Hello,

We film property and landscapes with a 360 camera, and our pilots want a small FPV quadcopter that carries it without showing in the stitched picture. We expect to sell 300 a year.

The camera is 64 mm wide, 69 mm long and 25 mm thick, weighs 154 g and runs on its own battery. Each broad face has a lens, 15.5 mm from the middle toward the same end, one 11.5 mm left and the other 11.5 mm right of the centre line. The stitching hides whatever lies between the two planes through the lens tips, which are 40 mm apart. Apart from the clear snap-on covers, 32 mm across, nothing that flies may pass those planes.

Ready to fly, it must go into a case space of 280 by 300 mm and weigh no more than 550 g. Full thrust should be at least twice the weight, and a charge should give four minutes of gentle flying. The camera must stay put at 3 g. Pilots fly by goggles on 5.8 GHz and a 2.4 GHz radio, and need to set their forward view anywhere from level to 25 degrees up.

It starts from level ground, grass or gravel, without the lower cover touching. It is caught by hand or comes down on short grass. We fly in dry weather, up to 40 °C. Camera and flight battery must come out in the field without tools.

Our workshop mills, turns, prints plastics, cuts sheet and solders. Outside firms do moulding, casting, sheet metal, anodising and circuit boards, and we buy freely from the hobby trade.

Regards

---

**Living between two planes**

The hidden slice rules this aircraft. The camera's mid-plane is my reference, and I have 20 mm above it and 20 mm below. The camera takes 12.5 mm each way, so it has to lie flat, with everything else beside it.

Legs are out. The lower cover reaches 12.5 + 3 + 16 = 31.5 mm below the mid-plane, so a leg that kept it off the ground would cross the lens plane and be filmed. The aircraft starts from a separate foam block that stays on the ground. The cover hangs 19 mm below the aircraft's underside, so a plain 25 mm block would leave 6 mm, and longer grass or a stone would touch the cover. The block is therefore 24 mm of foam glued to a 1 mm sheet of 7075-T6, 116 by 188 mm, which presses grass flat and covers stones. The sheet reaches 30 mm past the cover and leaves 5 mm under it.

The flight battery could ride on top of the electronics, as on many small quadcopters. The deck's top is 10.5 mm above the mid-plane, and a 19 mm pack on it would reach 29.5 mm. So camera, electronics and battery lie in line.

With the camera in the middle, the pack would need an equal weight at the other end. With the camera in the nose and the pack at the tail, they balance each other: 157 g with covers at 56.5 mm ahead of the rotors' middle, against 104 g with plugs at 67 mm behind it. The cradle adds to the front; tray, leads and antennas add to the rear. I estimate the centre of mass within 5 mm of the middle.

**Rotors and the case**

The cradle is 69 mm wide. In a 280 mm case, 4-inch propellers leave (280 − 69 − 2 × 101.6) / 2 = 3.9 mm between blade tip and cradle, too little for a hand-caught aircraft. At equal speed, thrust goes with the fourth power of diameter, so 2.5-inch propellers give about half the thrust of 3-inch ones, or 1.3 times the weight. I take 3-inch, three-blade propellers with motors at ±87 and ±59 mm. The tips clear the cradle's sides by 14.4 mm.

At about 500 g each rotor hovers at 1.23 N, which I estimate at 20,000 rpm and 0.01 N m. Full thrust is 3.4 N, 2.8 times as much. That needs about 0.028 N m and 20,000 × √2.8 = 33,000 rpm. A bought 1605 motor of 3,600 rpm a volt gives 0.015 N m rated, 0.03 N m peak and up to 38,000 rpm, so it hovers within its rating and gives full thrust only in bursts. The propeller sits directly on the bell, and two 2 × 5 × 2.5 mm ball bearings carry the shaft.

Four motors at 12 A make 48 A, inside the 60 A that an XT60 connector carries in bursts. Hover takes 4 × 21 W at the shafts, or about 120 W from the pack at 70% efficiency. A four-cell, 1,000 mAh pack holds 14.8 Wh; 80% of that lasts 5.9 minutes. With manoeuvring I expect about five.

**Plates**

Two identical side frames lie on a bottom plate, one turned by 180 degrees. A one-piece frame would need a much larger blank, and one bent strut would scrap all of it. Each frame is a closed ring: two struts and an outer brace. As a plain cantilever, a strut sees 3.4 N × 61 mm = 207 N mm at its root. On about 10 mm³ of section modulus that is 21 MPa, small beside the roughly 160 MPa that 7075-T6 stands in fatigue.

Side frames and bottom plate are 3 mm, the deck 2 mm, all milled from 7075-T6 sheet and anodised black. Carbon laminate would take nearly 40 g off about 85 g of plates. The mass limit doesn't demand it as long as the propeller guards, not yet drawn, stay within about 50 g, and an aluminium deck also spreads the video transmitter's heat. At 300 aircraft a year, flat profiles need no tooling. The bottom plate's screws are countersunk, so its underside is flat. A sink takes 1.8 mm of depth, which 3 mm holds comfortably.

**Holding the camera and the pilot's view**

The cradle is printed in PA12 powder. Its pocket, groove, nose bay and sleeves would need a mould with several slides, which 300 a year doesn't justify. A flexible filament would grip the camera better, but the camera's middle hangs 42.5 mm ahead of the cradle's supports and would shake.

The camera goes in from below, under a closed rim 1 mm thick, and a hook-and-loop strap draws it up. At 3 g it pulls with 5 N. The two front standoffs are pressed into reamed sleeves, and the deck ties their tops to the rear pair. The front deck screws' heads pass through the cradle's tongue and bear on metal, so no plastic creeps under them.

The pilot's 14 mm camera turns between two cheeks in the nose. Two M2 screws with washers clamp it at any tilt from 24 degrees down to 33 up.

**Boards, battery and leads**

Separate speed controllers on the arms would overhang struts that narrow to 4.7 mm. One four-motor board sits in the bay instead, with the flight controller above it, both on silicone grommets. The stack screws end 1 mm below the deck.

Three wires from each motor run in a flat sleeve on the strut and are tied at the frame's neck. The pilot camera's lead lies in a groove in the cradle wall. The antenna leads pass under the pack, beside its 2 mm rubber pad, to a printed clip at the tail. The pack is strapped round a waist in the tray and bears forward on a printed stop. The battery connector hangs on 30 mm of free lead, and a tie on the stop keeps its pull off the solder.

**Building and servicing**

Stack screws and side frames go on the plate first, then motors and boards. The nose is built on the bench with its standoffs and pilot camera, and lowered on. The antenna clip follows. The deck, with both radios under it, slides in from behind under the tongue. The battery stop closes the bay, so it has to come off before the deck. Camera, covers, propellers and pack come last.

**Check against the request**

- Hidden slice: met. Most of the aircraft lies in 26 mm. Apart from the camera and its covers, the highest point is the battery strap's buckle, 17.3 mm above the mid-plane; the lowest is the camera strap, 14.1 mm below. The buckle has only 2.7 mm to spare, so a thicker pack would use that up.
- Case, 280 by 300 mm: met without propeller guards, at 250 mm over the discs and about 260 mm from pilot lens to antenna; to be checked with them on.
- Mass, 550 g: everything together comes to about 570 g. The launch block and its sheet, 18 + 59 = 77 g, stay on the ground. That leaves 493 g, and with solder and glue I estimate about 500 g in flight without propeller guards. To be weighed with them on.
- Thrust: 4 × 3.4 N against 4.9 N is 2.8 times the weight. If guards bring it to 550 g, or 5.4 N, that falls to 2.5 times, less what they take from the airflow. To be tested on a stand.
- Four minutes: about five expected without guards, to be tested. Hover power goes with weight to the power 1.5, so at 550 g it is 5 / 1.1^1.5 = 4.3 minutes, and guards that hinder the air could use up the rest.
- Camera at 3 g: the strap lies 11.5 mm behind the camera's middle, so the camera levers on the rim's rear end and the strap carries 5 × 34.5 / 23 = 7.5 N; a shake test must confirm that it holds. I estimate the nose's own pitching frequency near 190 Hz, below the 333 Hz of hover, so the footage needs checking for vibration.
- Pilot's view, level to 25 degrees up: met, with 33 degrees.
- Start from the ground: met on flat, firm ground, with 5 mm between cover and sheet. On gravel the sheet covers the stones; if they hold it up at its two ends only, it sags about 1 mm under the aircraft's 5 N. On grass, a blade at the sheet's edge must be √(46² + 22²) − 16 = 35 mm long to reach the cover, so shorter grass can't touch it. Longer grass can, and there the start is missed: the buyer has yet to say how long the grass gets, and the sheet must grow to suit. The sheet makes the block bulkier to carry, and it has to be tried on both.
- Landing on grass: to be tested. Without legs the lower cover lands first and pushes the camera into the thin rim. The cover is replaceable, but the rim's strength in a landing is still to be worked out, and the rim made thicker if it falls short. Catching by hand spares it, but that is missed, since the propellers have no guards; with guards on, it must be tested too. Before anyone tries it, and before release, each propeller needs a guard, itself between the lens planes, that keeps fingers out of its disc from the side and from below. The case leaves (280 − 250) / 2 = 15 mm a side for guards and the mass limit about 50 g, and thrust and flight time must be tested with them on. Still to be worked out are how a guard is held, as the motor nearly fills its pad on the side frame, how close the bars under the disc must stand to stop a finger, and how stiff the guard must be to stay off the blades in a catch. The model still lacks these guards.
- Changes without tools: met, by two straps and a pull-apart connector.
- Radio links: a bought 5.8 GHz video transmitter and 2.4 GHz receiver are aboard; their range is to be tested.
- Dry weather: met, but the bay and the motors are open, so rain grounds it.
- 40 °C: to be tested. The speed controller loses about 8 W at 36 A. That current empties the pack in 100 s, and 800 J into roughly 10 J/K is 80 K, or 120 °C without cooling; the 48 A peak heats it faster still. It relies on short bursts and on air through the bay's open sides. Before release the flight controller needs a throttle limit that keeps bursts short enough, or the board a heat sink. Pack and motors heat up too and must be measured in the same test.

design.py (build123d, millimetres) builds the pieces and their assembly, and ends with product, the parts list, where each made piece names the folder of its shop programs. Its other words: bodies: what moves as one, the first standing still; joins: how the copies of a body hold; joints: a tree, each at 0 in the pose drawn; holds_by: the pair that keeps a setting, or hand, or load; stops: copies that meet at the end of a range; cables: drawn only; order: each copy with the way it comes from, and how far; show: about six seconds of the product at work; in_place: wound, tied or threaded where it sits; yearly: how many are made in a year; spec: the ratings, loads, sizes and flows of such a product; drives: what moves each axis; tools: tool points with their payload; balances: it walks, flies, swims or balances; tolerances: datums, sizes and fits that matter, by piece. Part 1 of 2:

FILE: design.py
"""Slim FPV quadcopter that flies a 360 camera inside that camera's blind slice."""

import math

from build123d import *


# Levels
BLOCK_H = 25  # the aircraft's flat underside rests on the launch block
PLATE_T = 3
ARM_T = 3
POST_H = 15
DECK_T = 2
ARM_Z = BLOCK_H + PLATE_T
ARM_TOP = ARM_Z + ARM_T
DECK_Z = ARM_TOP + POST_H

# Holes and fasteners
M2, M3 = 2, 3
M2_CLEAR, M3_CLEAR = 2.2, 3.2
M3_SINK = 6.8  # for ISO 10642 heads
NUT_AF, NUT_H, THIN_NUT_H = 5.5, 2.4, 1.5
LOCK_NUT_H = 4
INSERT_D, INSERT_L = 4, 4  # brass, M3
WASHER_D, WASHER_T = 5, 0.3  # ISO 7089, M2

# Side frame: corners (x, y, radius) of the rear half, mirrored to the front
MOTOR_X, MOTOR_Y = 87, 59
MOTOR_PCD = 12  # four M2, the mount of 15 and 16 mm stators
CLIP_HOLE = 5  # clears the shaft's circlip
POST_X, POST_Y = 29.5, 14
NECK = 11.5  # half the root's width under the cable tie
ARM_EDGE = [(25, 18.5, 4), (34, 18.5, 4), (35, NECK, 1.2), (39.6, NECK, 1.2), (39.6, 16.5, 2.8), (45, 16.5, 2.5), (47, 13.5, 1.5),
            (65, 29, 60), (78.5, 51, 20), (78.5, 69.5, 8), (95.5, 69.5, 8), (95.5, 54, 30), (100.7, 22, 150)]
WINDOW_APEX = (43, 0, 9)
WINDOW_EDGE = [(66, 23, 70), (88, 54.5, 4.5), (94.2, 20, 120)]
LOBE_HOLE_AT, LOBE_HOLE = (42.5, 13.3), 2.5
ROOT_HOLE_X, ROOT_HOLE = 44, 2.5
BRACE_HOLE_X, BRACE_HOLE = 97.5, 2.5

# Bottom plate with the battery tray: corners of the +x half
ROOT_X, TRAY_X = 36, 16.5  # the side frames lie on its full width; the strap runs round the tray's waist
PLATE_FRONT = -19.1  # leaves a land ahead of the front stack screws' countersinks, and clears the cradle's rear wall
PLATE_EDGE = [(ROOT_X, PLATE_FRONT, 4), (ROOT_X, 18.5, 4), (26, 21, 4), (26, 38.5, 5), (TRAY_X, 38.5, 1.1), (TRAY_X, 59.5, 1.1), (18, 61.5, 1.5), (14.5, 70, 10), (14.5, 116, 3)]
PLATE_WINDOWS = [(0, 40, 19, 5), (26, 18, 15, 4), (53, 14, 27, 4), (86, 14, 29, 4)]  # y, width, length, radius
STACK_PITCH = 30.5  # the standard flight-stack square

# Deck: corners of one quarter
DECK_EDGE = [(23.5, 4, 3), (27, 10.5, 2), (33, 10.5, 3), (33, 17.5, 3)]
DECK_SLOT_Y, DECK_SLOT = 10.5, (30, 6)

# Standoff
POST_D, POST_CHAMFER = 5, 0.3

# 360 camera
CAM_W, CAM_L, CAM_T = 64, 69, 25
CAM_Y = -56.5
CAM_CORNER, CAM_EDGE = 8, 3
CAM_MID = BLOCK_H + CAM_T / 2
LENS_X, LENS_Y = 11.5, -15.5  # from the camera's middle; the lower lens lies on the other side
RING_D, RING_H = 36, 3
BEZEL_D, BEZEL_H = 23, 4.5
LENS_D, LENS_H = 17.5, 3
DOME_D, DOME_T = 32, 0.8
DOME_BEAD = 0.3  # snaps into the lens ring
SCREEN, SCREEN_Y, SCREEN_T = (52, 30), 15, 0.6
MIC, MIC_AT, MIC_PITCH = 15, (15.8, -17.5), 1.8

# Cradle, from its underside
CRADLE_H = 26
CRADLE_X = 34.5
CRADLE_BACK = -19.5
NOSE_Y = -109.5
CRADLE_PLAN = [(14, NOSE_Y, 3), (CRADLE_X, -87, 6), (CRADLE_X, -11.5, 4.5), (26, -8, 10), (18, -3.6, 6)]
NOSE_CROWN = 12  # radius of the nose's top
CRADLE_ROUND, CRADLE_CHAMFER = 1.5, 1.1  # top and bottom edges
CAM_PLAY, CAM_LEAD_IN = 0.2, 0.3  # the camera goes in from below
RIM_SIDE, RIM_END = 0.6, 2  # a closed rim lies over the camera's edge and takes a landing on the lower dome
CAM_STRAP_Y, CAM_STRAP_W, CAM_STRAP_T = -45, 12, 0.8  # under the camera, behind the lower lens: it draws the camera into the rim
CAM_STRAP_BAR, CAM_STRAP_SLOT = 6, (13, 1.6)  # it turns round the foot of each side wall, through a slot
SLEEVE_D, SLEEVE_BORE = 8.4, 4.9  # the front standoffs are pressed into the reamed bores and carry the nose
SLEEVE_BAND = (-0.3, 0.05)  # the bores are printed to the small side, which leaves the reamer its stock
DECK_PLAY = 0.2  # the deck slides in between tongue and sleeves
HEAD_HOLE = 6.2  # the screws' heads pass the tongue and bear on the deck, so that no plastic is clamped
NOSE_WINDOW = [(8.8, 3.2, 3), (27.6, 3.2, 6), (27.6, 18, 1.5), (8.8, 18, 5)]  # x, z, radius
NOSE_POCKET = [(11, -97.5, 1), (22.5, -97.5, 0.8), (11, -108, 1.5)]
NOSE_STEP, NOSE_STEP_DEEP = [(9.2, -97.5, 0.8), (13, -97.5, 0), (13, -104, 0), (9.2, -104, 0)], 1.2  # beside each pocket
EYE_W, EYE_R, EYE_TOPS = 13.2, 5, [(-99, 21), (-111, 27.5)]  # the opening for the pilot's lens flares upward: y, top
BAY_W, BAY_Z, BAY_FRONT, BAY_CROWN = 14.4, (3, 21.4), -108.3, 6.5
EYELET_YS, EYELET_X, EYELET_Z = (-85, -36), 35, 8
EYELET_D, EYELET_BORE, EYELET_T = 6, 3.8, 2
GROOVE_Z, GROOVE_H, GROOVE_DEEP = 15.5, 2, 1.2  # for the pilot camera's lead
LEAD_WINDOW_X, LEAD_WINDOW = 24, (9, 4)
STACK_NOTCH = (14, 18)  # open below, so that it comes down over the lead between the boards

# Pilot's camera, nano size
PILOT_Y = -100.5
PILOT_W, PILOT_L = 14, 10
PILOT_LENS_D, PILOT_LENS_L = 11.5, 5.5
PILOT_GLASS_D, PILOT_PUPIL_D = 9, 3.4
PILOT_TILT = (-24, 33)  # from stop to stop in the bay
CHEEK_PAD_D = 7  # each pivot screw and its washer clamp a cheek to the camera, which keeps the tilt
PILOT_PLUG_AT, PILOT_PLUG_LEAN = (15.5, -96, 37), 18

# Motor 1605, from its mounting face
BASE_D, BASE_H = 16, 2.4
TUBE_D, TUBE_H = 6.4, 9.4
BEARING_BORE, BEARING_D, BEARING_W = 2, 5, 2.5
BEARING_ZS = (1, TUBE_H - BEARING_W)
STATOR_D, STATOR_H, STATOR_Z, SLOTS = 16, 5, 4.2, 9
TOOTH_W, COIL_BUILD = 1.4, 0.9
AIR_GAP, MAGNET_T, MAGNETS, YOKE_T = 0.2, 0.8, 12, 1  # N42SH magnets in a steel ring
BELL_D, BELL_MOUTH, BELL_Z, BELL_RIM, SEAT_Z, SEAT_D = 21.2, 19, 3.4, 10, 12.8, 8.4
SPOKES, SPOKE_W, SPOKE_TURN = 4, 2, -30
SHAFT_D, SHAFT_OUT = 1.5, 3
PROP_PITCH = 5  # two M2 beside a 1.5 shaft: the T-mount

# Propeller: rows of radius, chord, blade angle, lead of the chord's middle, its height, thickness; the root flares into the hub
PROP_R, HUB_D, HUB_H, BLADES = 38.1, 9.8, 5, 3
BLADE = [(3.6, 5.6, 32, 0, 2.7, 2.8), (5.8, 7, 30.5, -0.3, 2.8, 1.7), (8, 9, 29, -0.6, 3, 1.3), (14, 12.2, 25, -1, 3.2, 1), (18.5, 12.4, 23, -0.9, 3.1, 0.9),
         (23, 11.6, 21, -0.8, 2.8, 0.8), (27.5, 10.1, 19.5, -0.7, 2.4, 0.7), (32, 8, 18, -0.7, 1.9, 0.6), (35, 6.3, 17, -0.6, 1.55, 0.5), (PROP_R, 4.2, 16, -0.6, 1.2, 0.4)]
BLADE_LAND, BLADE_CAMBER = 0.15, 0.04
BLADE_SHARES = (-1, -0.8, -0.45, 0, 0.45, 0.8, 1)
HUB_DRAFT = 0.6
HUB_TURN = 13  # from a blade back to the screw holes
PROP_HOLE = 2.1
PROP_SCREW_HEAD, PROP_SCREW_H, PROP_SCREW_L = 4, 0.5, 7  # wafer heads, which lie almost flush on the solid hub
# name, side, end, sense (1 is anticlockwise from above), blade angle
ROTORS = [("front left", 1, -1, 1, 217), ("front right", -1, -1, -1, 72), ("rear right", -1, 1, 1, 57), ("rear left", 1, 1, -1, 91)]

# Board stack
BOARD_T, BOARD_HOLE, BOARD_R = 1.6, 4, 2.5
GROMMET_D, GROMMET_FLANGE = 6, 1.2
GROMMET_H = BOARD_T + 2 * GROMMET_FLANGE
ESC_Z = ARM_Z + THIN_NUT_H + GROMMET_FLANGE
FC_Z = ESC_Z + GROMMET_H + NUT_H
FC_W = 37
ESC_X, ESC_Y, ESC_TAB_X, ESC_TAB_Y = 24, 18.5, 9, 28
ESC_EDGE = [(-ESC_X, -ESC_Y, BOARD_R), (ESC_X, -ESC_Y, BOARD_R), (ESC_X, ESC_Y + 0.5, BOARD_R), (ESC_TAB_X, ESC_Y + 0.5, 1), (ESC_TAB_X, ESC_TAB_Y, BOARD_R), (-ESC_X, ESC_TAB_Y, BOARD_R)]
PHASE_X, PHASE_YS, PHASE_HOLE = 22, (2, 6, 10), 1.4
PLUS_AT, MINUS_AT, POWER_HOLE = (-10, 23.5), (5, 23.5), 2.8
STACK_SOCKET_Y, PLUG_PROUD = -16.5, 2  # JST SH
CAMERA_SOCKET_Y, RADIO_SOCKET_Y, SOCKET_H = -6, 6.5, 1.5
CORE_D, CORE_PITCH = 0.6, 1
VTX, VTX_X, THERMAL_T = (14, 15, 3.5), -6.2, 0.5  # a thermal pad leads its heat into the deck
RECEIVER, RECEIVER_X = (11, 15, 3), 7.7
UFL_D, UFL_H, UFL_Y = 2, 1.2, 5.8  # the U.FL socket on each radio

# Battery and what holds it
PAD, PAD_T = (20, 60), 2
PACK_W, PACK_L, PACK_H, PACK_R = 33, 70, 19, 2
PACK_Y, PACK_Z = 67, ARM_Z + PAD_T
STRAP_Y, STRAP_W, STRAP_T = 49, 20, 1.2
BUCKLE, BUCKLE_X = (13, 25, 4.6), 2.5
XT60_W, XT60_H, XT60_PITCH = 8, 15.6, 7.2
XT60_X, XT60_Y, XT60_Z, XT60_L, XT60_GRIP = 22.8, 44, 33.2, 16, 8  # the pair hangs on its leads beside the tray, free above and below, and swings out to be pulled
BALANCE, BALANCE_Y = (4, 8, 13), 77
POWER_D = 3.2  # 14 AWG silicone leads

# Battery stop: a wall across the pack's front face, screwed to the plate; its roof covers the supply's joints and butts on the deck
PACK_FRONT = PACK_Y - PACK_L / 2
STOP_T, STOP_ROOF_T, STOP_ARCH = 2.5, 1.8, (11, 5)  # the arch's half width and depth
STOP_Y, STOP_H = PACK_FRONT - STOP_T, DECK_Z + DECK_T - ARM_Z
STOP_SCREWS, STOP_BOSS_D, STOP_BOSS_H = [(14.5, 25), (-21.2, 33.5)], 8, 5.5  # beside the speed controller's tab and beside the pack
SADDLE, SADDLE_X, SADDLE_Z, SADDLE_TUNNEL = (7, 2.7, 2 * POWER_D), 13, 38, (3, 1.3)  # a tie through it takes the plug's pull off the soldered leads
POWER_Y = STOP_Y - SADDLE[1] - POWER_D / 2
COAX_X, COAX_NOTCH = 11, (6, 2.5)  # the coaxial leads run under the pack, beside its pad

# Wiring on the struts
SLEEVE_CENTRE, SLEEVE_R = (-64.5, 143.5), 174  # the arc that a strut follows
SLEEVE_FROM, SLEEVE_ARC = -52.5, 19.3
WIRE_D, SLEEVE_W, SLEEVE_H, SLEEVE_T = 1.4, 5.2, 2.2, 0.3
TIE_X, TIE_W, TIE_T, TIE_HEAD, TIE_HEAD_Y = 38, 2.5, 1, (4, 5, 3.6), 4

# Antennas at the tail
CLIP, CLIP_Y, CLIP_SCREW_X, CLIP_POCKET = (29, 10, 8.5), 111, 4.5, 3.5
CLIP_BORE_Z, CLIP_SLIT = 2.8, 1  # two slit collars: each screw draws its jaw shut on a stem, and the clip down on the plate
CLIP_BAND = (-0.2, 0.1)  # the bores are printed to the small side, so that a jaw grips before its slit is shut
AERIAL_D = 3.2
AERIAL_Y, AERIAL_Z = CLIP_Y - CLIP[1] / 2, ARM_Z + CLIP_BORE_Z
VIDEO_AERIAL_L, VIDEO_HEAD_D, VIDEO_HEAD_H, VIDEO_HEAD_DROP = 25, 11, 11, 4.5  # the head stands upright, clear of plate and pack, and radiates all round
TEE_L, TEE_SPAN = 40, 32

# Launch block
BLOCK_EDGE = [(-22, -60, 5), (-3, -60, 5), (4, -52, 8), (22, -52, 5), (22, 15, 20), (32, 32, 10), (32, 68, 5), (-26, 68, 5), (-26, 30, 20), (-22, 10, 20)]  # steps back to leave the lower lens free
BLOCK_WINDOW = (40, 24)  # clears the battery's strap
SHEET, SHEET_Y, SHEET_T = (116, 188), -24, 1  # under the block: keeps grass and stones off the lower dome, 30 mm past it

UP = (Align.CENTER, Align.CENTER, Align.MIN)
DOWN = (Align.CENTER, Align.CENTER, Align.MAX)
POSTS = [(side * POST_X, end * POST_Y) for end in (-1, 1) for side in (1, -1)]
ROOTS = [(side * POST_X, 0) for side in (1, -1)]
STACK = [(side * STACK_PITCH / 2, end * STACK_PITCH / 2) for end in (-1, 1) for side in (1, -1)]
CLIP_SCREWS = [(side * CLIP_SCREW_X, CLIP_Y) for side in (1, -1)]
PLATE_SCREWS = POSTS + ROOTS + STACK + STOP_SCREWS + CLIP_SCREWS
MOTOR_SCREWS = [(MOTOR_PCD / 2 * math.cos(math.radians(a)), MOTOR_PCD / 2 * math.sin(math.radians(a))) for a in (45, 135, 225, 315)]
PHASES = [(side * PHASE_X, end * y) for side in (1, -1) for end in (-1, 1) for y in PHASE_YS]


def outline(corners, plane=Plane.XY):
    """A polygon through (x, y, radius), each corner rounded by its radius."""
    with BuildSketch() as shape:
        Polygon(*[corner[:2] for corner in corners], align=None)
        for x, y, radius in corners:
            if radius:
                fillet(shape.vertices().sort_by_distance((x, y, 0))[0], radius)
    face = shape.face()
    return plane * (face if face.normal_at().Z > 0 else -face)


def with_front(corners):
    return corners + [(x, -y, r) for x, y, r in reversed(corners)]


def with_other_side(corners):
    return corners + [(-x, y, r) for x, y, r in reversed(corners)]


def make_side_frame():
    with BuildPart() as frame:
        extrude(outline(with_front(ARM_EDGE)), amount=ARM_T)
        extrude(outline([WINDOW_APEX] + with_front(WINDOW_EDGE)), amount=ARM_T, mode=Mode.SUBTRACT)
        with Locations((MOTOR_X, MOTOR_Y), (MOTOR_X, -MOTOR_Y)):
            Hole(CLIP_HOLE / 2)
            with Locations(*MOTOR_SCREWS):
                Hole(M2_CLEAR / 2)
        with Locations((POST_X, POST_Y), (POST_X, 0), (POST_X, -POST_Y)):
            Hole(M3_CLEAR / 2)
        with Locations(LOBE_HOLE_AT, (LOBE_HOLE_AT[0], -LOBE_HOLE_AT[1])):
            Hole(LOBE_HOLE / 2)
        with Locations((ROOT_HOLE_X, 0)):
            Hole(ROOT_HOLE / 2)
        with Locations((BRACE_HOLE_X, 0)):
            Hole(BRACE_HOLE / 2)
    return frame.part


def make_bottom_plate():
    with BuildPart() as plate:
        extrude(outline(with_other_side(PLATE_EDGE)), amount=PLATE_T)
        with BuildSketch():
            for y, *window in PLATE_WINDOWS:
                with Locations((0, y)):
                    RectangleRounded(*window)
        extrude(amount=PLATE_T, mode=Mode.SUBTRACT)
        with Locations(*[Location((x, y, 0), (180, 0, 0)) for x, y in PLATE_SCREWS]):
            CounterSinkHole(M3_CLEAR / 2, M3_SINK / 2, counter_sink_angle=90)  # flush heads stay inside the blind slice
    return plate.part


def make_deck():
    with BuildPart() as deck:
        extrude(outline(with_other_side([(x, -y, r) for x, y, r in reversed(DECK_EDGE)] + DECK_EDGE)), amount=DECK_T)
        with BuildSketch():
            with Locations((0, DECK_SLOT_Y), (0, -DECK_SLOT_Y)):
                SlotOverall(*DECK_SLOT)
        extrude(amount=DECK_T, mode=Mode.SUBTRACT)
        with Locations(*POSTS):
            Hole(M3_CLEAR / 2)
    return deck.part


def make_cradle():
    pocket_front = CAM_Y - CAM_L / 2
    crown_y = NOSE_Y - 0.2 + NOSE_CROWN
    sleeve_z, tongue_z = ARM_TOP - BLOCK_H, DECK_Z + DECK_T + DECK_PLAY - BLOCK_H
    with BuildPart() as pocket:
        with BuildSketch():
            with Locations((0, CAM_Y)):
                RectangleRounded(CAM_W + 2 * CAM_PLAY, CAM_L + 2 * CAM_PLAY, CAM_CORNER + CAM_PLAY)
        extrude(amount=CAM_T)
        fillet(pocket.faces().sort_by(Axis.Z)[-1].edges(), CAM_EDGE + CAM_PLAY)
    with BuildPart() as cradle:
        extrude(outline(with_other_side(CRADLE_PLAN)), amount=CRADLE_H)
        extrude(outline([(NOSE_Y - 0.2, -1, 0), (0, -1, 0), (0, CRADLE_H, 0), (NOSE_Y - 0.2, CRADLE_H, NOSE_CROWN)], Plane.YZ), amount=2 * CRADLE_X, both=True, mode=Mode.INTERSECT)
        fillet(cradle.edges().filter_by(lambda e: e.bounding_box().min.Z > 1 and abs(e.center().Y - crown_y) + abs(e.center().X) > 0.1), CRADLE_ROUND)
        chamfer(cradle.faces().sort_by(Axis.Z)[0].edges(), CRADLE_CHAMFER)
        # Behind the rear wall only the tongue and the two sleeves are left
        with BuildSketch():
            with Locations((0, CRADLE_BACK)):
                Rectangle(3 * CRADLE_X, -2 * CRADLE_BACK, align=(Align.CENTER, Align.MIN))
        extrude(amount=tongue_z, mode=Mode.SUBTRACT)
        with BuildSketch(Plane.XY.offset(sleeve_z)):
            with Locations(*POSTS[:2]):
                Circle(SLEEVE_D / 2)
                Rectangle(SLEEVE_D, -POST_Y - CRADLE_BACK, align=(Align.CENTER, Align.MAX))
        extrude(amount=POST_H - DECK_PLAY)
        with Locations(*[(x, y, CRADLE_H) for x, y in POSTS[:2]]):
            Hole(HEAD_HOLE / 2, CRADLE_H - tongue_z)
        with Locations(*[(x, y, sleeve_z) for x, y in POSTS[:2]]):
            Cylinder(SLEEVE_BORE / 2, POST_H, align=UP, mode=Mode.SUBTRACT)
            Cone(SLEEVE_BORE / 2 + 0.5, SLEEVE_BORE / 2, 0.5, align=UP, mode=Mode.SUBTRACT)
        # Eyelets
        for y in EYELET_YS:
            with BuildSketch(Plane.XZ.offset(-y)):
                with Locations((EYELET_X, EYELET_Z), (-EYELET_X, EYELET_Z)):
                    Circle(EYELET_D / 2)
                    Circle(EYELET_BORE / 2, mode=Mode.SUBTRACT)
            extrude(amount=EYELET_T / 2, both=True)
        # Pocket for the 360 camera, its lead-in, and the opening in the rim, which steps round the lens ring
        add(pocket.part, mode=Mode.SUBTRACT)
        for z, play in ((0, CAM_PLAY + CAM_LEAD_IN), (CAM_LEAD_IN, CAM_PLAY)):
            with BuildSketch(Plane.XY.offset(z)):
                with Locations((0, CAM_Y)):
                    RectangleRounded(CAM_W + 2 * play, CAM_L + 2 * play, CAM_CORNER + play)
        loft(mode=Mode.SUBTRACT)
        with BuildSketch(Plane.XY.offset(CRADLE_H)):
            with Locations((0, CAM_Y)):
                RectangleRounded(CAM_W - 2 * RIM_SIDE, CAM_L - 2 * RIM_END, CAM_CORNER - RIM_SIDE)
            with Locations((-LENS_X, CAM_Y + LENS_Y)):
                Circle(RING_D / 2 + 0.3)
        extrude(amount=-CAM_T / 2, mode=Mode.SUBTRACT)
        # The camera strap's way: up behind the foot of each side wall, and out through a slot
        with Locations((0, CAM_STRAP_Y, 0)):
            Box(CAM_W + 2 * CAM_STRAP_T, CAM_STRAP_SLOT[0], CAM_STRAP_BAR, align=UP, mode=Mode.SUBTRACT)
        with Locations((0, CAM_STRAP_Y, CAM_STRAP_BAR)):
            Box(3 * CRADLE_X, *CAM_STRAP_SLOT, align=UP, mode=Mode.SUBTRACT)
        # Nose: two windows, two pockets from above, the pilot camera's bay
        for side in (1, -1):
            extrude(outline([(side * x, z, r) for x, z, r in NOSE_WINDOW], Plane.XZ.offset(-pocket_front - CAM_CORNER)), amount=30, dir=(0, -1, 0), mode=Mode.SUBTRACT)
            extrude(outline([(side * x, y, r) for x, y, r in NOSE_POCKET], Plane.XY.offset(CAM_T / 2)), amount=CRADLE_H, mode=Mode.SUBTRACT)
            extrude(outline([(side * x, y, r) for x, y, r in NOSE_STEP], Plane.XY.offset(CRADLE_H - NOSE_STEP_DEEP)), amount=CRADLE_H, mode=Mode.SUBTRACT)
        extrude(outline([(BAY_FRONT, BAY_Z[0], 2), (pocket_front + 1, BAY_Z[0], 0), (pocket_front + 1, BAY_Z[1], 0), (BAY_FRONT, BAY_Z[1], BAY_CROWN)], Plane.YZ), amount=BAY_W / 2, both=True, mode=Mode.SUBTRACT)
        for y, top in EYE_TOPS:
            with BuildSketch(Plane.XZ.offset(-y)):
                with Locations((0, BAY_Z[0])):
                    RectangleRounded(EYE_W, top - BAY_Z[0], EYE_R, align=(Align.CENTER, Align.MIN))
        loft(mode=Mode.SUBTRACT)
        with Locations(*[Location((side * PILOT_W / 2, PILOT_Y, CAM_T / 2), (0, side * 90, 0)) for side in (1, -1)]):
            Cone(CHEEK_PAD_D / 2, CHEEK_PAD_D / 2 + 0.5, (BAY_W - PILOT_W) / 2, align=UP)
        with BuildSketch(Plane.YZ):
            with Locations((PILOT_Y, CAM_T / 2)):
                Circle(M2_CLEAR / 2)
        extrude(amount=PILOT_W, both=True, mode=Mode.SUBTRACT)
        with Locations(*[Location((side * NOSE_WINDOW[0][0], PILOT_Y, CAM_T / 2), (0, side * 90, 0)) for side in (1, -1)]):
            Cylinder(WASHER_D / 2 + 0.3, 3, align=UP, mode=Mode.SUBTRACT)  # seats for the washers
        # The lead's way: a notch in the cheek, a groove along the +x wall, a window to the bay
        with Locations((BAY_W / 2, pocket_front, CAM_T / 2)):
            Box(6, 8, 8, mode=Mode.SUBTRACT)
        with BuildSketch(Plane.XY.offset(GROOVE_Z - GROOVE_H / 2)):
            with Locations((0, CAM_Y)):
                RectangleRounded(CAM_W + 2 * (CAM_PLAY + GROOVE_DEEP), CAM_L + 2 * (CAM_PLAY + GROOVE_DEEP), CAM_CORNER + CAM_PLAY + GROOVE_DEEP)
            with Locations((LEAD_WINDOW_X, CAM_Y)):
                Rectangle(CAM_W, 2 * CAM_L, align=(Align.MAX, Align.CENTER), mode=Mode.SUBTRACT)
        extrude(amount=GROOVE_H, mode=Mode.SUBTRACT)
        with BuildSketch(Plane.XZ.offset(-CRADLE_BACK - 1.5)):
            with Locations((LEAD_WINDOW_X, GROOVE_Z)):
                RectangleRounded(*LEAD_WINDOW, 1)
            RectangleRounded(STACK_NOTCH[0], 2 * STACK_NOTCH[1], 3)
        extrude(amount=7, mode=Mode.SUBTRACT)
    return cradle.part


def make_antenna_clip():
    with BuildPart() as clip:
        with BuildSketch():
            RectangleRounded(CLIP[0], CLIP[1], 3)
        extrude(amount=CLIP[2])
        chamfer(clip.faces().sort_by(Axis.Z)[-1].edges(), 0.4)
        with Locations((CLIP_SCREW_X, 0), (-CLIP_SCREW_X, 0)):
            Hole(M3_CLEAR / 2 + 0.1)
        with BuildSketch(Plane.XY.offset(CLIP[2])):
            with Locations((CLIP_SCREW_X, 0), (-CLIP_SCREW_X, 0)):
                RegularPolygon(NUT_AF / 2 + 0.15, 6, major_radius=False, rotation=30)
        extrude(amount=-CLIP_POCKET, mode=Mode.SUBTRACT)
        with BuildSketch(Plane.XZ):
            with Locations((COAX_X, CLIP_BORE_Z), (-COAX_X, CLIP_BORE_Z)):
                Circle(AERIAL_D / 2)
            with Locations((0, CLIP_BORE_Z)):
                Rectangle(2 * COAX_X, CLIP_SLIT)
                Rectangle(CLIP_SLIT, CLIP[2], align=(Align.CENTER, Align.MIN))
        extrude(amount=CLIP[1], both=True, mode=Mode.SUBTRACT)
    return clip.part


def make_battery_stop():
    """From the plate's top."""
    (inner_x, inner_y), (outer_x, outer_y), deck_y = *STOP_SCREWS, DECK_EDGE[-1][1]
    with BuildPart() as stop:
        extrude(outline([(STOP_Y, 0, 0), (PACK_FRONT, 0, 0), (PACK_FRONT, STOP_H, 1.5), (deck_y, STOP_H, 0), (deck_y, STOP_H - STOP_ROOF_T, 0), (STOP_Y, STOP_H - STOP_ROOF_T, 1.5)], Plane.YZ), amount=PACK_W / 2, both=True)
        with BuildSketch(Plane.XY.offset(STOP_H)):
            with Locations((0, deck_y)):
                Ellipse(*STOP_ARCH)
        extrude(amount=-STOP_ROOF_T, mode=Mode.SUBTRACT)
        # Two bosses for brass inserts, each with a web to the wall
        with BuildSketch():
            with Locations(*STOP_SCREWS):
                Circle(STOP_BOSS_D / 2)
            with Locations((inner_x - STOP_BOSS_D / 2, inner_y)):
                Rectangle(PACK_W / 2 - inner_x + STOP_BOSS_D / 2, STOP_Y - inner_y, align=Align.MIN)
            with Locations((outer_x, STOP_Y)):
                Rectangle(-outer_x - PACK_W / 2, STOP_T, align=Align.MIN)
                Rectangle(STOP_BOSS_D / 2, outer_y - STOP_Y, align=Align.MIN)
        extrude(amount=STOP_BOSS_H)
        with Locations(*[(x, y, STOP_BOSS_H) for x, y in STOP_SCREWS]):
            Cylinder(INSERT_D / 2, STOP_BOSS_H, align=DOWN, mode=Mode.SUBTRACT)
        with Locations((SADDLE_X, STOP_Y, SADDLE_Z - ARM_Z)):
            Box(*SADDLE, align=(Align.CENTER, Align.MAX, Align.CENTER))
            Box(*SADDLE_TUNNEL, SADDLE[2], align=(Align.CENTER, Align.MAX, Align.CENTER), mode=Mode.SUBTRACT)
        with BuildSketch(Plane.XZ.offset(-STOP_Y)):
            with Locations((-COAX_X - 1, 0)):
                RectangleRounded(COAX_NOTCH[0], 2 * COAX_NOTCH[1], 1)
        extrude(amount=-STOP_T, mode=Mode.SUBTRACT)
    return stop.part


def make_speed_controller():
    with BuildPart() as board:
        extrude(outline(ESC_EDGE), amount=BOARD_T)
        with Locations(*STACK):
            Hole(BOARD_HOLE / 2)
        with Locations(*PHASES):
            Hole(PHASE_HOLE / 2)
        with Locations(PLUS_AT, MINUS_AT):
            Hole(POWER_HOLE / 2)
    return board.part


def make_flight_controller():
    with BuildPart() as board:
        with BuildSketch():
            RectangleRounded(FC_W, FC_W, BOARD_R)
        extrude(amount=BOARD_T)
        with Locations(*STACK):
            Hole(BOARD_HOLE / 2)
    return board.part


def make_battery_pad():
    with BuildPart() as pad:
        with BuildSketch():
            RectangleRounded(*PAD, 3)
        extrude(amount=PAD_T)
    return pad.part


def make_launch_block():
    with BuildPart() as block:
        extrude(outline(BLOCK_EDGE), amount=BLOCK_H - SHEET_T)
        with BuildSketch():
            with Locations((0, STRAP_Y)):
                RectangleRounded(*BLOCK_WINDOW, 3)
        extrude(amount=BLOCK_H - SHEET_T, mode=Mode.SUBTRACT)
    return block.part


def make_launch_sheet():
    with BuildPart() as sheet:
        with BuildSketch():
            RectangleRounded(*SHEET, 10)
        extrude(amount=SHEET_T)
    return sheet.part


# Bought: the propellers

def blade_line(row, sense, share, lift):
    """The point of a blade's section at that share of the chord (-1 trailing, 1 leading edge); lift is 1 on the back, -1 on the face."""
    radius, chord, angle, lead, height, thick = row
    full = max(1 - share ** 2, 0)
    z = height + share * chord / 2 * math.sin(math.radians(angle)) + BLADE_CAMBER * chord * (full - 0.5)
    return (radius, sense * (lead + share * chord / 2 * math.cos(math.radians(angle))), z + lift * (BLADE_LAND + (thick - BLADE_LAND) * full ** 0.4 * (1 + 0.1 * share)) / 2)


def blade_section(row, sense):
    back, face = ([blade_line(row, sense, share, lift) for share in BLADE_SHARES] for lift in (1, -1))
    return Face(Wire([Edge.make_spline(back), Edge.make_line(back[-1], face[-1]), Edge.make_spline(face[::-1]), Edge.make_line(face[0], back[0])]))


def propeller(sense):
    taper = HUB_H * math.tan(math.radians(HUB_DRAFT))
    with BuildPart() as blade:
        loft([blade_section(row, sense) for row in BLADE])
    with BuildPart() as prop:
        with BuildSketch(Plane.XZ):
            Polygon((0, 0), (HUB_D / 2, 0), (HUB_D / 2 - taper, HUB_H), (0, HUB_H), align=None)
        revolve(axis=Axis.Z)
        with PolarLocations(0, BLADES, sense * HUB_TURN):
            add(blade.part)
        Hole(SHAFT_D / 2)  # a push fit on the shaft centres it
        with Locations((PROP_PITCH / 2, 0), (-PROP_PITCH / 2, 0)):
            Hole(PROP_HOLE / 2)
    return prop.part


def make_propeller_ccw():
    return propeller(1)


def make_propeller_cw():
    return propeller(-1)


# Bought: the motor

def make_motor_base():
    with BuildPart() as base:
        with BuildSketch():
            Circle(BASE_D / 2)
            with PolarLocations(BASE_D / 2 + 1.2, 4):
                Circle(3, mode=Mode.SUBTRACT)
        extrude(amount=BASE_H)
        Cylinder(TUBE_D / 2, TUBE_H, align=UP)
        Hole(BEARING_D / 2 - 0.3)
        Cylinder(BEARING_D / 2, BEARING_ZS[0] + BEARING_W, align=UP, mode=Mode.SUBTRACT)
        with Locations((0, 0, BEARING_ZS[1])):
            Cylinder(BEARING_D / 2, BEARING_W, align=UP, mode=Mode.SUBTRACT)
        with Locations(*MOTOR_SCREWS):
            Hole(M2 / 2)
    return base.part


def make_motor_stator():
    with BuildPart() as stator:
        with BuildSketch():
            Circle(STATOR_D / 2)
            Circle(STATOR_D / 2 - 0.6, mode=Mode.SUBTRACT)
            with PolarLocations(STATOR_D / 2, SLOTS, 180 / SLOTS):
                Rectangle(2, 1.2, mode=Mode.SUBTRACT)
            with PolarLocations(STATOR_D / 4, SLOTS):
                Rectangle(STATOR_D / 2 - 0.6, TOOTH_W)
            Circle(TUBE_D / 2 + 0.9)
            Circle(TUBE_D / 2, mode=Mode.SUBTRACT)
        extrude(amount=STATOR_H)
    return stator.part


def make_motor_windings():
    inner, outer = TUBE_D / 2 + 1.3, STATOR_D / 2 - 0.9
    with BuildPart() as coil:
        with BuildSketch(Plane.YZ.offset(inner)):
            with Locations((0, STATOR_H / 2)):
                RectangleRounded(TOOTH_W + 2 * COIL_BUILD, STATOR_H + 2 * COIL_BUILD, 1.1)
                Rectangle(TOOTH_W, STATOR_H, mode=Mode.SUBTRACT)
        extrude(amount=outer - inner)
    with BuildPart() as windings:
        with BuildSketch(Plane.XY.offset(-0.2)):  # the wires from coil to coil
            Circle(inner + 0.5)
            Circle(inner - 0.4, mode=Mode.SUBTRACT)
        extrude(amount=-0.5)
        with PolarLocations(0, SLOTS):
            add(coil.part)
    return windings.part


def ring(bore, outside, height):
    with BuildPart() as part:
        Cylinder(outside / 2, height, align=UP)
        Hole(bore / 2)
    return part.part


def make_bearing_outer():
    return ring(BEARING_BORE + 1, BEARING_D, BEARING_W)


def make_bearing_inner():
    return ring(BEARING_BORE, BEARING_BORE + 0.9, BEARING_W)


MAGNET_R = STATOR_D / 2 + AIR_GAP
YOKE_R = MAGNET_R + MAGNET_T


def make_motor_yoke():
    return ring(2 * YOKE_R, 2 * (YOKE_R + YOKE_T), STATOR_H + 1)


def make_motor_magnet():
    with BuildPart() as magnet:
        with BuildSketch(Plane.XZ):
            with Locations((MAGNET_R, 0)):
                Rectangle(MAGNET_T, STATOR_H, align=Align.MIN)
        revolve(axis=Axis.Z, revolution_arc=0.8 * 360 / MAGNETS)
    return magnet.part


def make_motor_bell():
    r, lip, skirt, hub_z = BELL_D / 2, BELL_MOUTH / 2, YOKE_R + YOKE_T, BELL_RIM + 0.2
    with BuildPart() as bell:
        with BuildSketch(Plane.XZ):
            Polygon((r, BELL_RIM), (SEAT_D / 2, SEAT_Z), (0, SEAT_Z), (0, hub_z + 1.4), (SEAT_D / 2, hub_z + 1.4), (lip - 1, BELL_RIM - 0.4), (r, BELL_RIM - 0.4), align=None)
        revolve(axis=Axis.Z)
        with BuildSketch():
            with PolarLocations(r / 2, SPOKES, SPOKE_TURN):
                Rectangle(r, SPOKE_W)
        extrude(amount=SEAT_Z, mode=Mode.INTERSECT)
        with BuildSketch(Plane.XZ):
            Polygon((skirt, BELL_Z), (r, BELL_Z), (r, BELL_RIM), (lip, BELL_RIM), (lip, BELL_Z + STATOR_H + 1), (skirt, BELL_Z + STATOR_H + 1), align=None)
            Polygon((0, TUBE_H), (1.4, TUBE_H), (1.4, hub_z), (SEAT_D / 2, hub_z), (SEAT_D / 2, SEAT_Z), (0, SEAT_Z), align=None)
        revolve(axis=Axis.Z)
        Hole(BEARING_BORE / 2)
        with Locations((PROP_PITCH / 2, 0), (-PROP_PITCH / 2, 0)):
            Hole(M2 / 2)
    return bell.part


def make_motor_shaft():
    with BuildPart() as shaft:
        with Locations((0, 0, 0.1)):
            Cylinder(BEARING_BORE / 2, SEAT_Z - 0.2, align=UP)
        with Locations((0, 0, BEARING_ZS[0])):
            Cylinder(BEARING_BORE, 0.4, align=DOWN, mode=Mode.SUBTRACT)  # the circlip's groove
        with Locations((0, 0, 0.1)):
            Cylinder(SHAFT_D / 2, SEAT_Z + SHAFT_OUT - 0.1, align=UP)
        chamfer(shaft.edges().group_by(Axis.Z)[-1], 0.2)
    return shaft.part


def make_motor_circlip():
    with BuildPart() as clip:
        with BuildSketch():
            Circle(1.45)
            Circle(SHAFT_D / 2, mode=Mode.SUBTRACT)
            Rectangle(3, 1.1, align=(Align.MIN, Align.CENTER), mode=Mode.SUBTRACT)
        extrude(amount=0.4)
    return clip.part


# Bought: the cameras

def make_camera_body():
    with BuildPart() as body:
        with BuildSketch():
            RectangleRounded(CAM_W, CAM_L, CAM_CORNER)
        extrude(amount=CAM_T / 2, both=True)
        fillet(body.edges().filter_by(Plane.XY), CAM_EDGE)
        with BuildSketch(Plane.XY.offset(CAM_T / 2)):
            with Locations((0, SCREEN_Y)):
                RectangleRounded(*SCREEN, 2)
        extrude(amount=-SCREEN_T, mode=Mode.SUBTRACT)
        for face in (Plane.XY.offset(CAM_T / 2), Plane((0, 0, -CAM_T / 2), (-1, 0, 0), (0, 0, -1))):
            with BuildSketch(face):
                with Locations(MIC_AT):
                    RectangleRounded(MIC, MIC, 1.5)
                    RectangleRounded(MIC - 0.8, MIC - 0.8, 1.1, mode=Mode.SUBTRACT)
                    with GridLocations(MIC_PITCH, MIC_PITCH, 5, 4):
                        Circle(0.45)
            extrude(amount=-0.6, mode=Mode.SUBTRACT)
    return body.part


def make_camera_screen():
    with BuildPart() as screen:
        with BuildSketch():
            RectangleRounded(*SCREEN, 2)
        extrude(amount=SCREEN_T)
    return screen.part


def make_lens_ring():
    seat = DOME_D / 2 - DOME_T
    with BuildPart() as part:
        with BuildSketch(Plane.XZ):
            Polygon((0, 0), (RING_D / 2 - 0.8, 0), (RING_D / 2, 0.8), (RING_D / 2, RING_H - 0.6), (RING_D / 2 - 0.6, RING_H), (DOME_D / 2 + 0.4, RING_H), (DOME_D / 2 + 0.4, 1),
                    (seat - DOME_BEAD, 1), (seat - DOME_BEAD, 1.6), (seat, 1.9), (seat, RING_H),
                    (BEZEL_D / 2 + 0.3, BEZEL_H - 0.7), (BEZEL_D / 2, BEZEL_H - 1.2), (BEZEL_D / 2 - 0.3, BEZEL_H - 0.5), (LENS_D / 2, BEZEL_H), (0, BEZEL_H), align=None)
        revolve(axis=Axis.Z)
    return part.part


def lens_cap(across, rise):
    with BuildPart() as glass:
        with BuildSketch(Plane.XZ):
            with BuildLine():
                Polyline((0, rise), (0, 0), (across / 2, 0))
                TangentArc((0, rise), (across / 2, 0), tangent=(1, 0))
            make_face()
        revolve(axis=Axis.Z)
    return glass.part


def make_lens():
    return lens_cap(LENS_D, LENS_H)


def make_dome():
    with BuildPart() as dome:
        Sphere(DOME_D / 2, arc_size1=0, align=UP)
        Cylinder(DOME_D / 2, RING_H - 1, align=DOWN)
        Sphere(DOME_D / 2 - DOME_T, mode=Mode.SUBTRACT)
        Cylinder(DOME_D / 2 - DOME_T, RING_H, align=DOWN, mode=Mode.SUBTRACT)
        with BuildSketch(Plane.XZ):
            with Locations((DOME_D / 2 - DOME_T, 1 - RING_H)):
                Polygon((0, 0), (0, 0.9), (-DOME_BEAD, 0.6), (-DOME_BEAD, 0.4), align=None)
        revolve(axis=Axis.Z)
    return dome.part


def make_pilot_camera():
    with BuildPart() as camera:
        Box(PILOT_W, PILOT_L, PILOT_W)
        fillet(camera.edges().filter_by(Axis.X), 0.8)
        with BuildSketch(Plane.XZ.offset(PILOT_L / 2)):
            Circle(4)
        extrude(amount=2)
        with BuildSketch(Plane.XZ.offset(PILOT_L / 2 + 2)):
            Circle(PILOT_LENS_D / 2)
        extrude(amount=PILOT_LENS_L - 2)
        chamfer(camera.faces().sort_by(Axis.Y)[0].edges(), 0.5)
        with BuildSketch(Plane.XZ.offset(PILOT_L / 2 + PILOT_LENS_L)):
            Circle(PILOT_GLASS_D / 2)
        extrude(amount=-1, mode=Mode.SUBTRACT)
        with Locations(*[Location((side * PILOT_W / 2, 0, 0), (0, side * 90, 0)) for side in (1, -1)]):
            Hole(M2 / 2, 3.5)
    return camera.part


def make_pilot_lens():
    with BuildPart() as glass:
        add(lens_cap(PILOT_GLASS_D, 1.2))
        with BuildSketch(Plane.XY.offset(0.85)):  # the edge of the inner element
            Circle(PILOT_PUPIL_D / 2)
            Circle(PILOT_PUPIL_D / 2 - 0.4, mode=Mode.SUBTRACT)
        extrude(amount=1, mode=Mode.SUBTRACT)
    return glass.part


def make_pilot_plug():
    with BuildPart() as plug:
        Box(2.6, 3.2, 8.5)
        Box(5.5, 2.8, 5.5, align=(Align.MAX, Align.CENTER, Align.CENTER))
        chamfer(plug.edges().filter_by(Axis.Y), 0.3)
    return plug.part


# Bought: radios, battery, wiring

def module(size):
    """A small radio board with its shield can and its antenna socket, hanging from its taped back."""
    with BuildPart() as part:
        with BuildSketch():
            RectangleRounded(size[0], size[1], 1)
        extrude(amount=-size[2] / 2)
        with Locations((0, -1.3, 0)):
            Box(size[0] - 4, size[1] - 5, size[2], align=DOWN)
        with Locations((0, UFL_Y, -size[2] / 2)):
            Cylinder(UFL_D / 2, UFL_H, align=DOWN)
    return part.part


def make_video_transmitter():
    return module(VTX)


def make_receiver():
    return module(RECEIVER)


def make_thermal_pad():
    with BuildPart() as pad:
        with BuildSketch():
            RectangleRounded(VTX[0], VTX[1], 1)
        extrude(amount=-THERMAL_T)
    return pad.part


def make_video_antenna():
    with BuildPart() as aerial:
        with Locations((0, VIDEO_AERIAL_L, -VIDEO_HEAD_DROP)):
            Cylinder(VIDEO_HEAD_D / 2, VIDEO_HEAD_H, align=UP, rotation=(0, 0, 90))
        fillet(aerial.edges().filter_by(GeomType.CIRCLE), 2.5)
        with BuildSketch(Plane.XZ):
            Circle(AERIAL_D / 2)
        extrude(amount=-VIDEO_AERIAL_L)
    return aerial.part


def make_receiver_antenna():
    with BuildPart() as aerial:
        with BuildSketch(Plane.XZ):
            Circle(AERIAL_D / 2)
        extrude(amount=-TEE_L)
        with Locations((0, TEE_L, 0)):
            Cylinder(AERIAL_D / 2 + 0.4, 9, rotation=(0, 90, 0))
            Cylinder(0.9, TEE_SPAN, rotation=(0, 90, 0))
    return aerial.part


def make_battery():
    with BuildPart() as pack:
        Box(PACK_W, PACK_L, PACK_H, align=UP)
        fillet(pack.edges(), PACK_R)
    return pack.part


def make_balance_plug():
    with BuildPart() as plug:
        Box(*BALANCE)
        with Locations((BALANCE[0] / 2, 0, 4), (BALANCE[0] / 2, 0, -4)):
            Box(1.2, BALANCE[1], 0.8)  # keys
    return plug.part


def xt60_section(inset):
    """The XT60's keyed section, on edge: two corners are cut off at the minus pole."""
    w, h = XT60_W / 2 - inset, XT60_H / 2 - inset
    return outline([(w, h, 0.6), (-w, h, 0.6), (-w, 2.4 - h, 0), (2.4 - w, -h, 0), (w - 2.4, -h, 0), (w, 2.4 - h, 0)], Plane.XZ)


def make_aircraft_plug():
    with BuildPart() as plug:
        extrude(xt60_section(0), amount=-XT60_L)
        extrude(xt60_section(0.8).moved(Location((0, XT60_L, 0))), amount=XT60_GRIP, mode=Mode.SUBTRACT)
        with Locations(*[Location((0, 0, z), (90, 0, 0)) for z in (XT60_PITCH / 2, -XT60_PITCH / 2)]):
            Hole(2.2, 2)
    return plug.part


def make_battery_plug():
    with BuildPart() as plug:
        extrude(xt60_section(0), amount=XT60_GRIP - XT60_L)
        extrude(xt60_section(0.78), amount=XT60_GRIP)
        with Locations(*[Location((0, XT60_L - XT60_GRIP, z), (-90, 0, 0)) for z in (XT60_PITCH / 2, -XT60_PITCH / 2)]):
            Hole(2.2, 2)
    return plug.part


def make_strap():
    """Round the pack and the tray, from the pack's underside; its free end runs through the buckle and over the leads."""
    w, top, under, t = PACK_W / 2, PACK_H, -PAD_T - PLATE_T, STRAP_T
    left, right, flap = BUCKLE_X - BUCKLE[0] / 2 - 1, BUCKLE_X + BUCKLE[0] / 2 + 1, PACK_H + t + 2.2
    with BuildPart() as strap:
        extrude(outline(with_other_side([(w + t, under - t, t), (w + t, top + t, PACK_R + t)]), Plane.XZ), amount=STRAP_W / 2, both=True)
        extrude(outline([(-w - t + 0.2, 0.5, 0), (-w - 2.4, 4, 4), (-w - 1.4, top + 0.6, 2), (left, flap, 0), (right, flap, 0), (w + 6.4, top - 2.4, 0), (w + 7, top - 1.3, 0), (right + 0.3, flap + t, 2),
                         (left - 0.3, flap + t, 2), (-w - 3, top + 1.6, 3), (-w - 4.4, 3.5, 5), (-w - t + 0.2, -1.5, 0)], Plane.XZ), amount=STRAP_W / 2, both=True)
        extrude(outline(with_other_side([(w, under, 0), (w, top, PACK_R)]), Plane.XZ), amount=STRAP_W / 2, both=True, mode=Mode.SUBTRACT)
    return strap.part


def make_camera_strap():
    """From the camera's underside: up round the foot of each side wall and back, its two layers closed on each other by hook and loop."""
    w, t, top, foot = CAM_W / 2, CAM_STRAP_T, CAM_STRAP_BAR, CRADLE_X - CRADLE_CHAMFER
    with BuildPart() as strap:
        extrude(outline(with_other_side([(w - 2, -2 * t, 5), (foot + t / 2, -t, t), (CRADLE_X + t, CRADLE_CHAMFER - t / 2, t), (CRADLE_X + t, top + t, t), (w, top + t, t), (w, 0, CAM_EDGE)]), Plane.XZ), amount=CAM_STRAP_W / 2, both=True)
        for side in (1, -1):
            eye = [(w - t, -t / 2), (foot, 0), (CRADLE_X, CRADLE_CHAMFER), (CRADLE_X, top), (w + t, top), (w + t, CAM_EDGE - 1.5)]
            extrude(outline([(side * x, z, 0) for x, z in eye], Plane.XZ), amount=CAM_STRAP_W, both=True, mode=Mode.SUBTRACT)
    return strap.part


def make_buckle():
    with BuildPart() as buckle:
        with BuildSketch():
            RectangleRounded(BUCKLE[0], BUCKLE[1], 3)
            RectangleRounded(BUCKLE[0] - 7, STRAP_W + 0.6, 1, mode=Mode.SUBTRACT)
        extrude(amount=BUCKLE[2])
        fillet(buckle.faces().sort_by(Axis.Z)[-1].outer_wire().edges(), 0.8)
        with Locations((0, 0, 2.2)):
            Box(BUCKLE[0], STRAP_W + 0.4, STRAP_T, align=UP, mode=Mode.SUBTRACT)
    return buckle.part


def make_sleeve():
    with BuildPart() as sleeve:
        with BuildSketch(Plane.XZ):
            with Locations((SLEEVE_R, 0)):
                RectangleRounded(SLEEVE_W, SLEEVE_H, 1)
                RectangleRounded(SLEEVE_W - 2 * SLEEVE_T, SLEEVE_H - 2 * SLEEVE_T, 0.7, mode=Mode.SUBTRACT)
        revolve(axis=Axis.Z, revolution_arc=SLEEVE_ARC)
    return sleeve.part


def make_cable_tie():
    t, top = TIE_T, ARM_T + SLEEVE_H - 0.2
    with BuildPart() as tie:
        extrude(outline(with_other_side([(NECK + t, -t, t), (NECK + t, ARM_T + 0.6, t), (7.2, top + t, 3)]), Plane.YZ), amount=TIE_W / 2, both=True)
        with Locations((0, TIE_HEAD_Y, top + 0.8)):
            Box(*TIE_HEAD, align=UP)
        fillet(tie.faces().sort_by(Axis.Z)[-1].edges(), 0.4)
        extrude(outline(with_other_side([(NECK, 0, 0), (NECK, ARM_T, 0), (7, top, 2)]), Plane.YZ), amount=TIE_W, both=True, mode=Mode.SUBTRACT)
    return tie.part


def make_plug_tie():
    """Round the aircraft plug's two leads and the saddle of the battery stop; from the middle between the leads."""
    front, back, high = -POWER_D / 2, STOP_Y - SADDLE_TUNNEL[1] - POWER_Y, POWER_D
    held = outline([(front, -high, POWER_D / 2), (back, -high, 0), (back, high, 0), (front, high, POWER_D / 2)], Plane.YZ)
    with BuildPart() as tie:
        extrude(Face(held.outer_wire().offset_2d(TIE_T)), amount=TIE_W / 2, both=True)
        with Locations((0, front - 0.3, 0)):
            Box(TIE_HEAD[0], TIE_HEAD[2], TIE_HEAD[1], align=(Align.CENTER, Align.MAX, Align.CENTER))
        extrude(held, amount=TIE_W, both=True, mode=Mode.SUBTRACT)
    return tie.part


def make_grommet():
    with BuildPart() as grommet:
        with Locations((0, 0, -GROMMET_FLANGE), (0, 0, BOARD_T)):
            Cylinder(GROMMET_D / 2, GROMMET_FLANGE, align=UP)
        fillet(grommet.edges().filter_by(GeomType.CIRCLE), 0.3)
        Cylinder(BOARD_HOLE / 2, BOARD_T, align=UP)
        Hole(M3 / 2)
    return grommet.part


# Bought: fasteners

def screw(d, length, head, socket):
    """head: the (radius, z) corners of its head, from the shank to the top; socket: across flats."""
    top = head[-1][1]
    with BuildPart() as part:
        with BuildSketch(Plane.XZ):
            Polygon((0, -length), (0.4 * d, -length), (d / 2, 0.1 * d - length), *head, (0, top), align=None)
        revolve(axis=Axis.Z)
        with BuildSketch(Plane.XY.offset(top)):
            RegularPolygon(socket / 2, 6, major_radius=False)
        extrude(amount=-0.4 * d, mode=Mode.SUBTRACT)
    return part.part


def make_countersunk_screw(length):
    return screw(M3, length, [(1.5, -1.86), (3.36, 0)], 2)


def make_cap_screw():
    return screw(M3, 8, [(1.5, 0), (2.75, 0), (2.75, 2.7), (2.45, 3)], 2.5)


def make_small_cap_screw():
    return screw(M2, 5, [(1, 0), (1.9, 0), (1.9, 1.8), (1.7, 2)], 1.5)


def make_propeller_screw():
    return screw(M2, PROP_SCREW_L, [(1, 0), (PROP_SCREW_HEAD / 2, 0), (PROP_SCREW_HEAD / 2, PROP_SCREW_H - 0.2), (PROP_SCREW_HEAD / 2 - 0.4, PROP_SCREW_H)], 1.3)


def make_washer():
    return ring(M2_CLEAR, WASHER_D, WASHER_T)


def make_insert():
    with BuildPart() as insert:
        Cylinder(INSERT_D / 2, INSERT_L, align=DOWN)
        Hole(M3 / 2)
    return insert.part

def make_standoff():
    with BuildPart() as post:
        Cylinder(POST_D / 2, POST_H, align=UP)
        chamfer(post.edges().filter_by(GeomType.CIRCLE), POST_CHAMFER)
        Hole(M3 / 2)
    return post.part


def make_lock_nut():
    with BuildPart() as nut:
        add(make_nut(NUT_H))
        with Locations((0, 0, NUT_H)):
            Cone(2.6, 2.2, LOCK_NUT_H - NUT_H, align=UP)
        Hole(M3 / 2)
    return nut.part


def make_nut(height):
    with BuildPart() as nut:
        with BuildSketch():
            RegularPolygon(NUT_AF / 2, 6, major_radius=False, rotation=30)
        extrude(amount=height)
        with BuildSketch(Plane.XZ):
            Polygon((M3 / 2, 0), (NUT_AF / 2, 0), (3.3, 0.4), (3.3, height - 0.4), (NUT_AF / 2, height), (M3 / 2, height), align=None)
        revolve(axis=Axis.Z, mode=Mode.INTERSECT)
    return nut.part


def on_motors(z=0):
    return [Location((side * MOTOR_X, end * MOTOR_Y, ARM_TOP + z)) for _, side, end, _, _ in ROTORS]


def on_rotors(z=0):
    return [place * Rotation(0, 0, angle - sense * HUB_TURN) for place, (_, _, _, sense, angle) in zip(on_motors(z), ROTORS)]


def on_strut(side, end):
    """A sleeve's place: turned over where its strut is the mirror image."""
    return Location((0, 0, ARM_TOP + SLEEVE_H / 2)) * Rotation(0, 90 - 90 * side, 0) * Rotation(90 - 90 * end, 0, 0) * Location(SLEEVE_CENTRE) * Rotation(0, 0, SLEEVE_FROM)


if __name__ == "__main__":
    over = Rotation(180, 0, 0)
    camera = Location((0, CAM_Y, CAM_MID))
    lenses = [camera * turn * Location((-LENS_X, LENS_Y, CAM_T / 2)) for turn in (Rotation(0, 0, 0), Rotation(0, 180, 0))]
    pilot = Location((0, PILOT_Y, CAM_MID))
    side_frame, standoff, sleeve, tie, grommet = make_side_frame(), make_standoff(), make_sleeve(), make_cable_tie(), make_grommet()
    base, stator, windings, outer, inner = make_motor_base(), make_motor_stator(), make_motor_windings(), make_bearing_outer(), make_bearing_inner()
    bell, yoke, magnet, shaft, circlip = make_motor_bell(), make_motor_yoke(), make_motor_magnet(), make_motor_shaft(), make_motor_circlip()
    ccw, cw, lens_ring, lens, dome = make_propeller_ccw(), make_propeller_cw(), make_lens_ring(), make_lens(), make_dome()
    frame_screw, stack_screw, clip_screw = make_countersunk_screw(12), make_countersunk_screw(20), make_countersunk_screw(12)
    root_screw, stop_screw, cradle_screw, deck_screw = make_countersunk_screw(10), make_countersunk_screw(8), make_cap_screw(), make_cap_screw()
    motor_screw, pilot_screw, prop_screw = make_small_cap_screw(), make_small_cap_screw(), make_propeller_screw()
    nut, thin_nut, lock_nut, washer, insert = make_nut(NUT_H), make_nut(THIN_NUT_H), make_lock_nut(), make_washer(), make_insert()
    cheeks = [pilot * Location((side * NOSE_WINDOW[0][0], 0, 0), (0, side * 90, 0)) for side in (1, -1)]
    assembly = Compound(children=[
        Location((0, 0, BLOCK_H)) * make_bottom_plate(),  # Bottom plate-1
        *[Location((0, 0, ARM_Z), (0, 0, turn)) * side_frame for turn in (0, 180)],  # Side frame
        *[Location((x, y, ARM_TOP)) * standoff for x, y in POSTS],  # Standoff
        Location((0, 0, DECK_Z)) * make_deck(),  # Deck-1
        Location((0, 0, BLOCK_H)) * make_cradle(),  # Cradle-1
        *[Location((x, y, BLOCK_H)) * over * frame_screw for x, y in POSTS],  # Frame screw
        *[Location((x, y, BLOCK_H)) * over * root_screw for x, y in ROOTS],  # Root screw
        *[Location((x, y, ARM_TOP)) * nut for x, y in ROOTS],  # Root nut
        *[Location((x, y, DECK_Z + DECK_T)) * cradle_screw for x, y in POSTS[:2]],  # Cradle screw
        *[Location((x, y, DECK_Z + DECK_T)) * deck_screw for x, y in POSTS[2:]],  # Deck screw
        *[place * base for place in on_motors()],  # Motor base
        *[place * stator for place in on_motors(STATOR_Z)],  # Motor stator
        *[place * windings for place in on_motors(STATOR_Z)],  # Motor windings
        *[place * outer for z in BEARING_ZS for place in on_motors(z)],  # Motor bearing outer ring
        *[place * inner for z in BEARING_ZS for place in on_rotors(z)],  # Motor bearing inner ring
        *[place * bell for place in on_rotors()],  # Motor bell
        *[place * yoke for place in on_rotors(BELL_Z)],  # Motor yoke
        *[place * Rotation(0, 0, 360 * k / MAGNETS) * magnet for place in on_rotors(STATOR_Z) for k in range(MAGNETS)],  # Motor magnet
        *[place * shaft for place in on_rotors()],  # Motor shaft
        *[place * circlip for place in on_rotors(BEARING_ZS[0] - 0.4)],  # Motor circlip
        *[place * Location(at) * over * motor_screw for place in on_motors(-ARM_T) for at in MOTOR_SCREWS],  # Motor screw
        *[place * ccw for place in on_rotors(SEAT_Z)[0::2]],  # Propeller CCW
        *[place * cw for place in on_rotors(SEAT_Z)[1::2]],  # Propeller CW
        *[place * Location((side * PROP_PITCH / 2, 0, 0)) * prop_screw for place in on_rotors(SEAT_Z + HUB_H) for side in (1, -1)],  # Propeller screw
        *[on_strut(side, end) * sleeve for _, side, end, _, _ in ROTORS],  # Wire sleeve
        *[Location((side * TIE_X, 0, ARM_Z)) * tie for side in (1, -1)],  # Cable tie
        *[Location((x, y, BLOCK_H)) * over * stack_screw for x, y in STACK],  # Stack screw
        *[Location((x, y, ARM_Z)) * thin_nut for x, y in STACK],  # Stack nut
        *[Location((x, y, z)) * grommet for z in (ESC_Z, FC_Z) for x, y in STACK],  # Grommet
        *[Location((x, y, ESC_Z + BOARD_T + GROMMET_FLANGE)) * nut for x, y in STACK],  # Nylon nut
        *[Location((x, y, FC_Z + BOARD_T + GROMMET_FLANGE)) * lock_nut for x, y in STACK],  # Stack lock nut
        Location((0, 0, ESC_Z)) * make_speed_controller(),  # Speed controller-1
        Location((0, 0, FC_Z)) * make_flight_controller(),  # Flight controller-1
        Location((VTX_X, 0, DECK_Z)) * make_thermal_pad(),  # Thermal pad-1
        Location((VTX_X, 0, DECK_Z - THERMAL_T)) * make_video_transmitter(),  # Video transmitter-1
        Location((RECEIVER_X, 0, DECK_Z)) * make_receiver(),  # Receiver-1
        camera * make_camera_body(),  # Camera body-1
        camera * Location((0, SCREEN_Y, CAM_T / 2 - SCREEN_T)) * make_camera_screen(),  # Camera screen-1
        *[place * lens_ring for place in lenses],  # Lens ring
        *[place * Location((0, 0, BEZEL_H)) * lens for place in lenses],  # Lens
        *[place * Location((0, 0, RING_H)) * dome for place in lenses],  # Lens dome
        Location((0, CAM_STRAP_Y, BLOCK_H)) * make_camera_strap(),  # Camera strap-1
        pilot * make_pilot_camera(),  # Pilot camera-1
        pilot * Location((0, 1 - PILOT_L / 2 - PILOT_LENS_L, 0), (90, 0, 0)) * make_pilot_lens(),  # Pilot lens-1
        *[place * washer for place in cheeks],  # Pilot washer
        *[place * Location((0, 0, WASHER_T)) * pilot_screw for place in cheeks],  # Pilot screw
        Location(PILOT_PLUG_AT, (0, PILOT_PLUG_LEAN, 0)) * make_pilot_plug(),  # Pilot plug-1
        Location((0, 0, ARM_Z)) * make_battery_stop(),  # Battery stop-1
        *[Location((x, y, ARM_Z)) * over * insert for x, y in STOP_SCREWS],  # Stop insert
        *[Location((x, y, BLOCK_H)) * over * stop_screw for x, y in STOP_SCREWS],  # Stop screw
        Location((0, PACK_Y, ARM_Z)) * make_battery_pad(),  # Battery pad-1
        Location((0, PACK_Y, PACK_Z)) * make_battery(),  # Battery-1
        Location(((PACK_W + BALANCE[0]) / 2, BALANCE_Y, PACK_Z + PACK_H / 2)) * make_balance_plug(),  # Balance plug-1
        Location((XT60_X, XT60_Y, XT60_Z)) * make_aircraft_plug(),  # Aircraft plug-1
        Location((XT60_X, XT60_Y + XT60_L, XT60_Z)) * make_battery_plug(),  # Battery plug-1
        Location((SADDLE_X, POWER_Y, SADDLE_Z)) * make_plug_tie(),  # Plug tie-1
        Location((0, STRAP_Y, PACK_Z)) * make_strap(),  # Strap-1
        Location((BUCKLE_X, STRAP_Y, PACK_Z + PACK_H + STRAP_T)) * make_buckle(),  # Buckle-1
        Location((0, CLIP_Y, ARM_Z)) * make_antenna_clip(),  # Antenna clip-1
        *[Location((x, y, BLOCK_H)) * over * clip_screw for x, y in CLIP_SCREWS],  # Clip screw
        *[Location((x, y, ARM_Z + CLIP[2] - CLIP_POCKET)) * lock_nut for x, y in CLIP_SCREWS],  # Clip nut
        Location((-COAX_X, AERIAL_Y, AERIAL_Z)) * make_video_antenna(),  # Video antenna-1
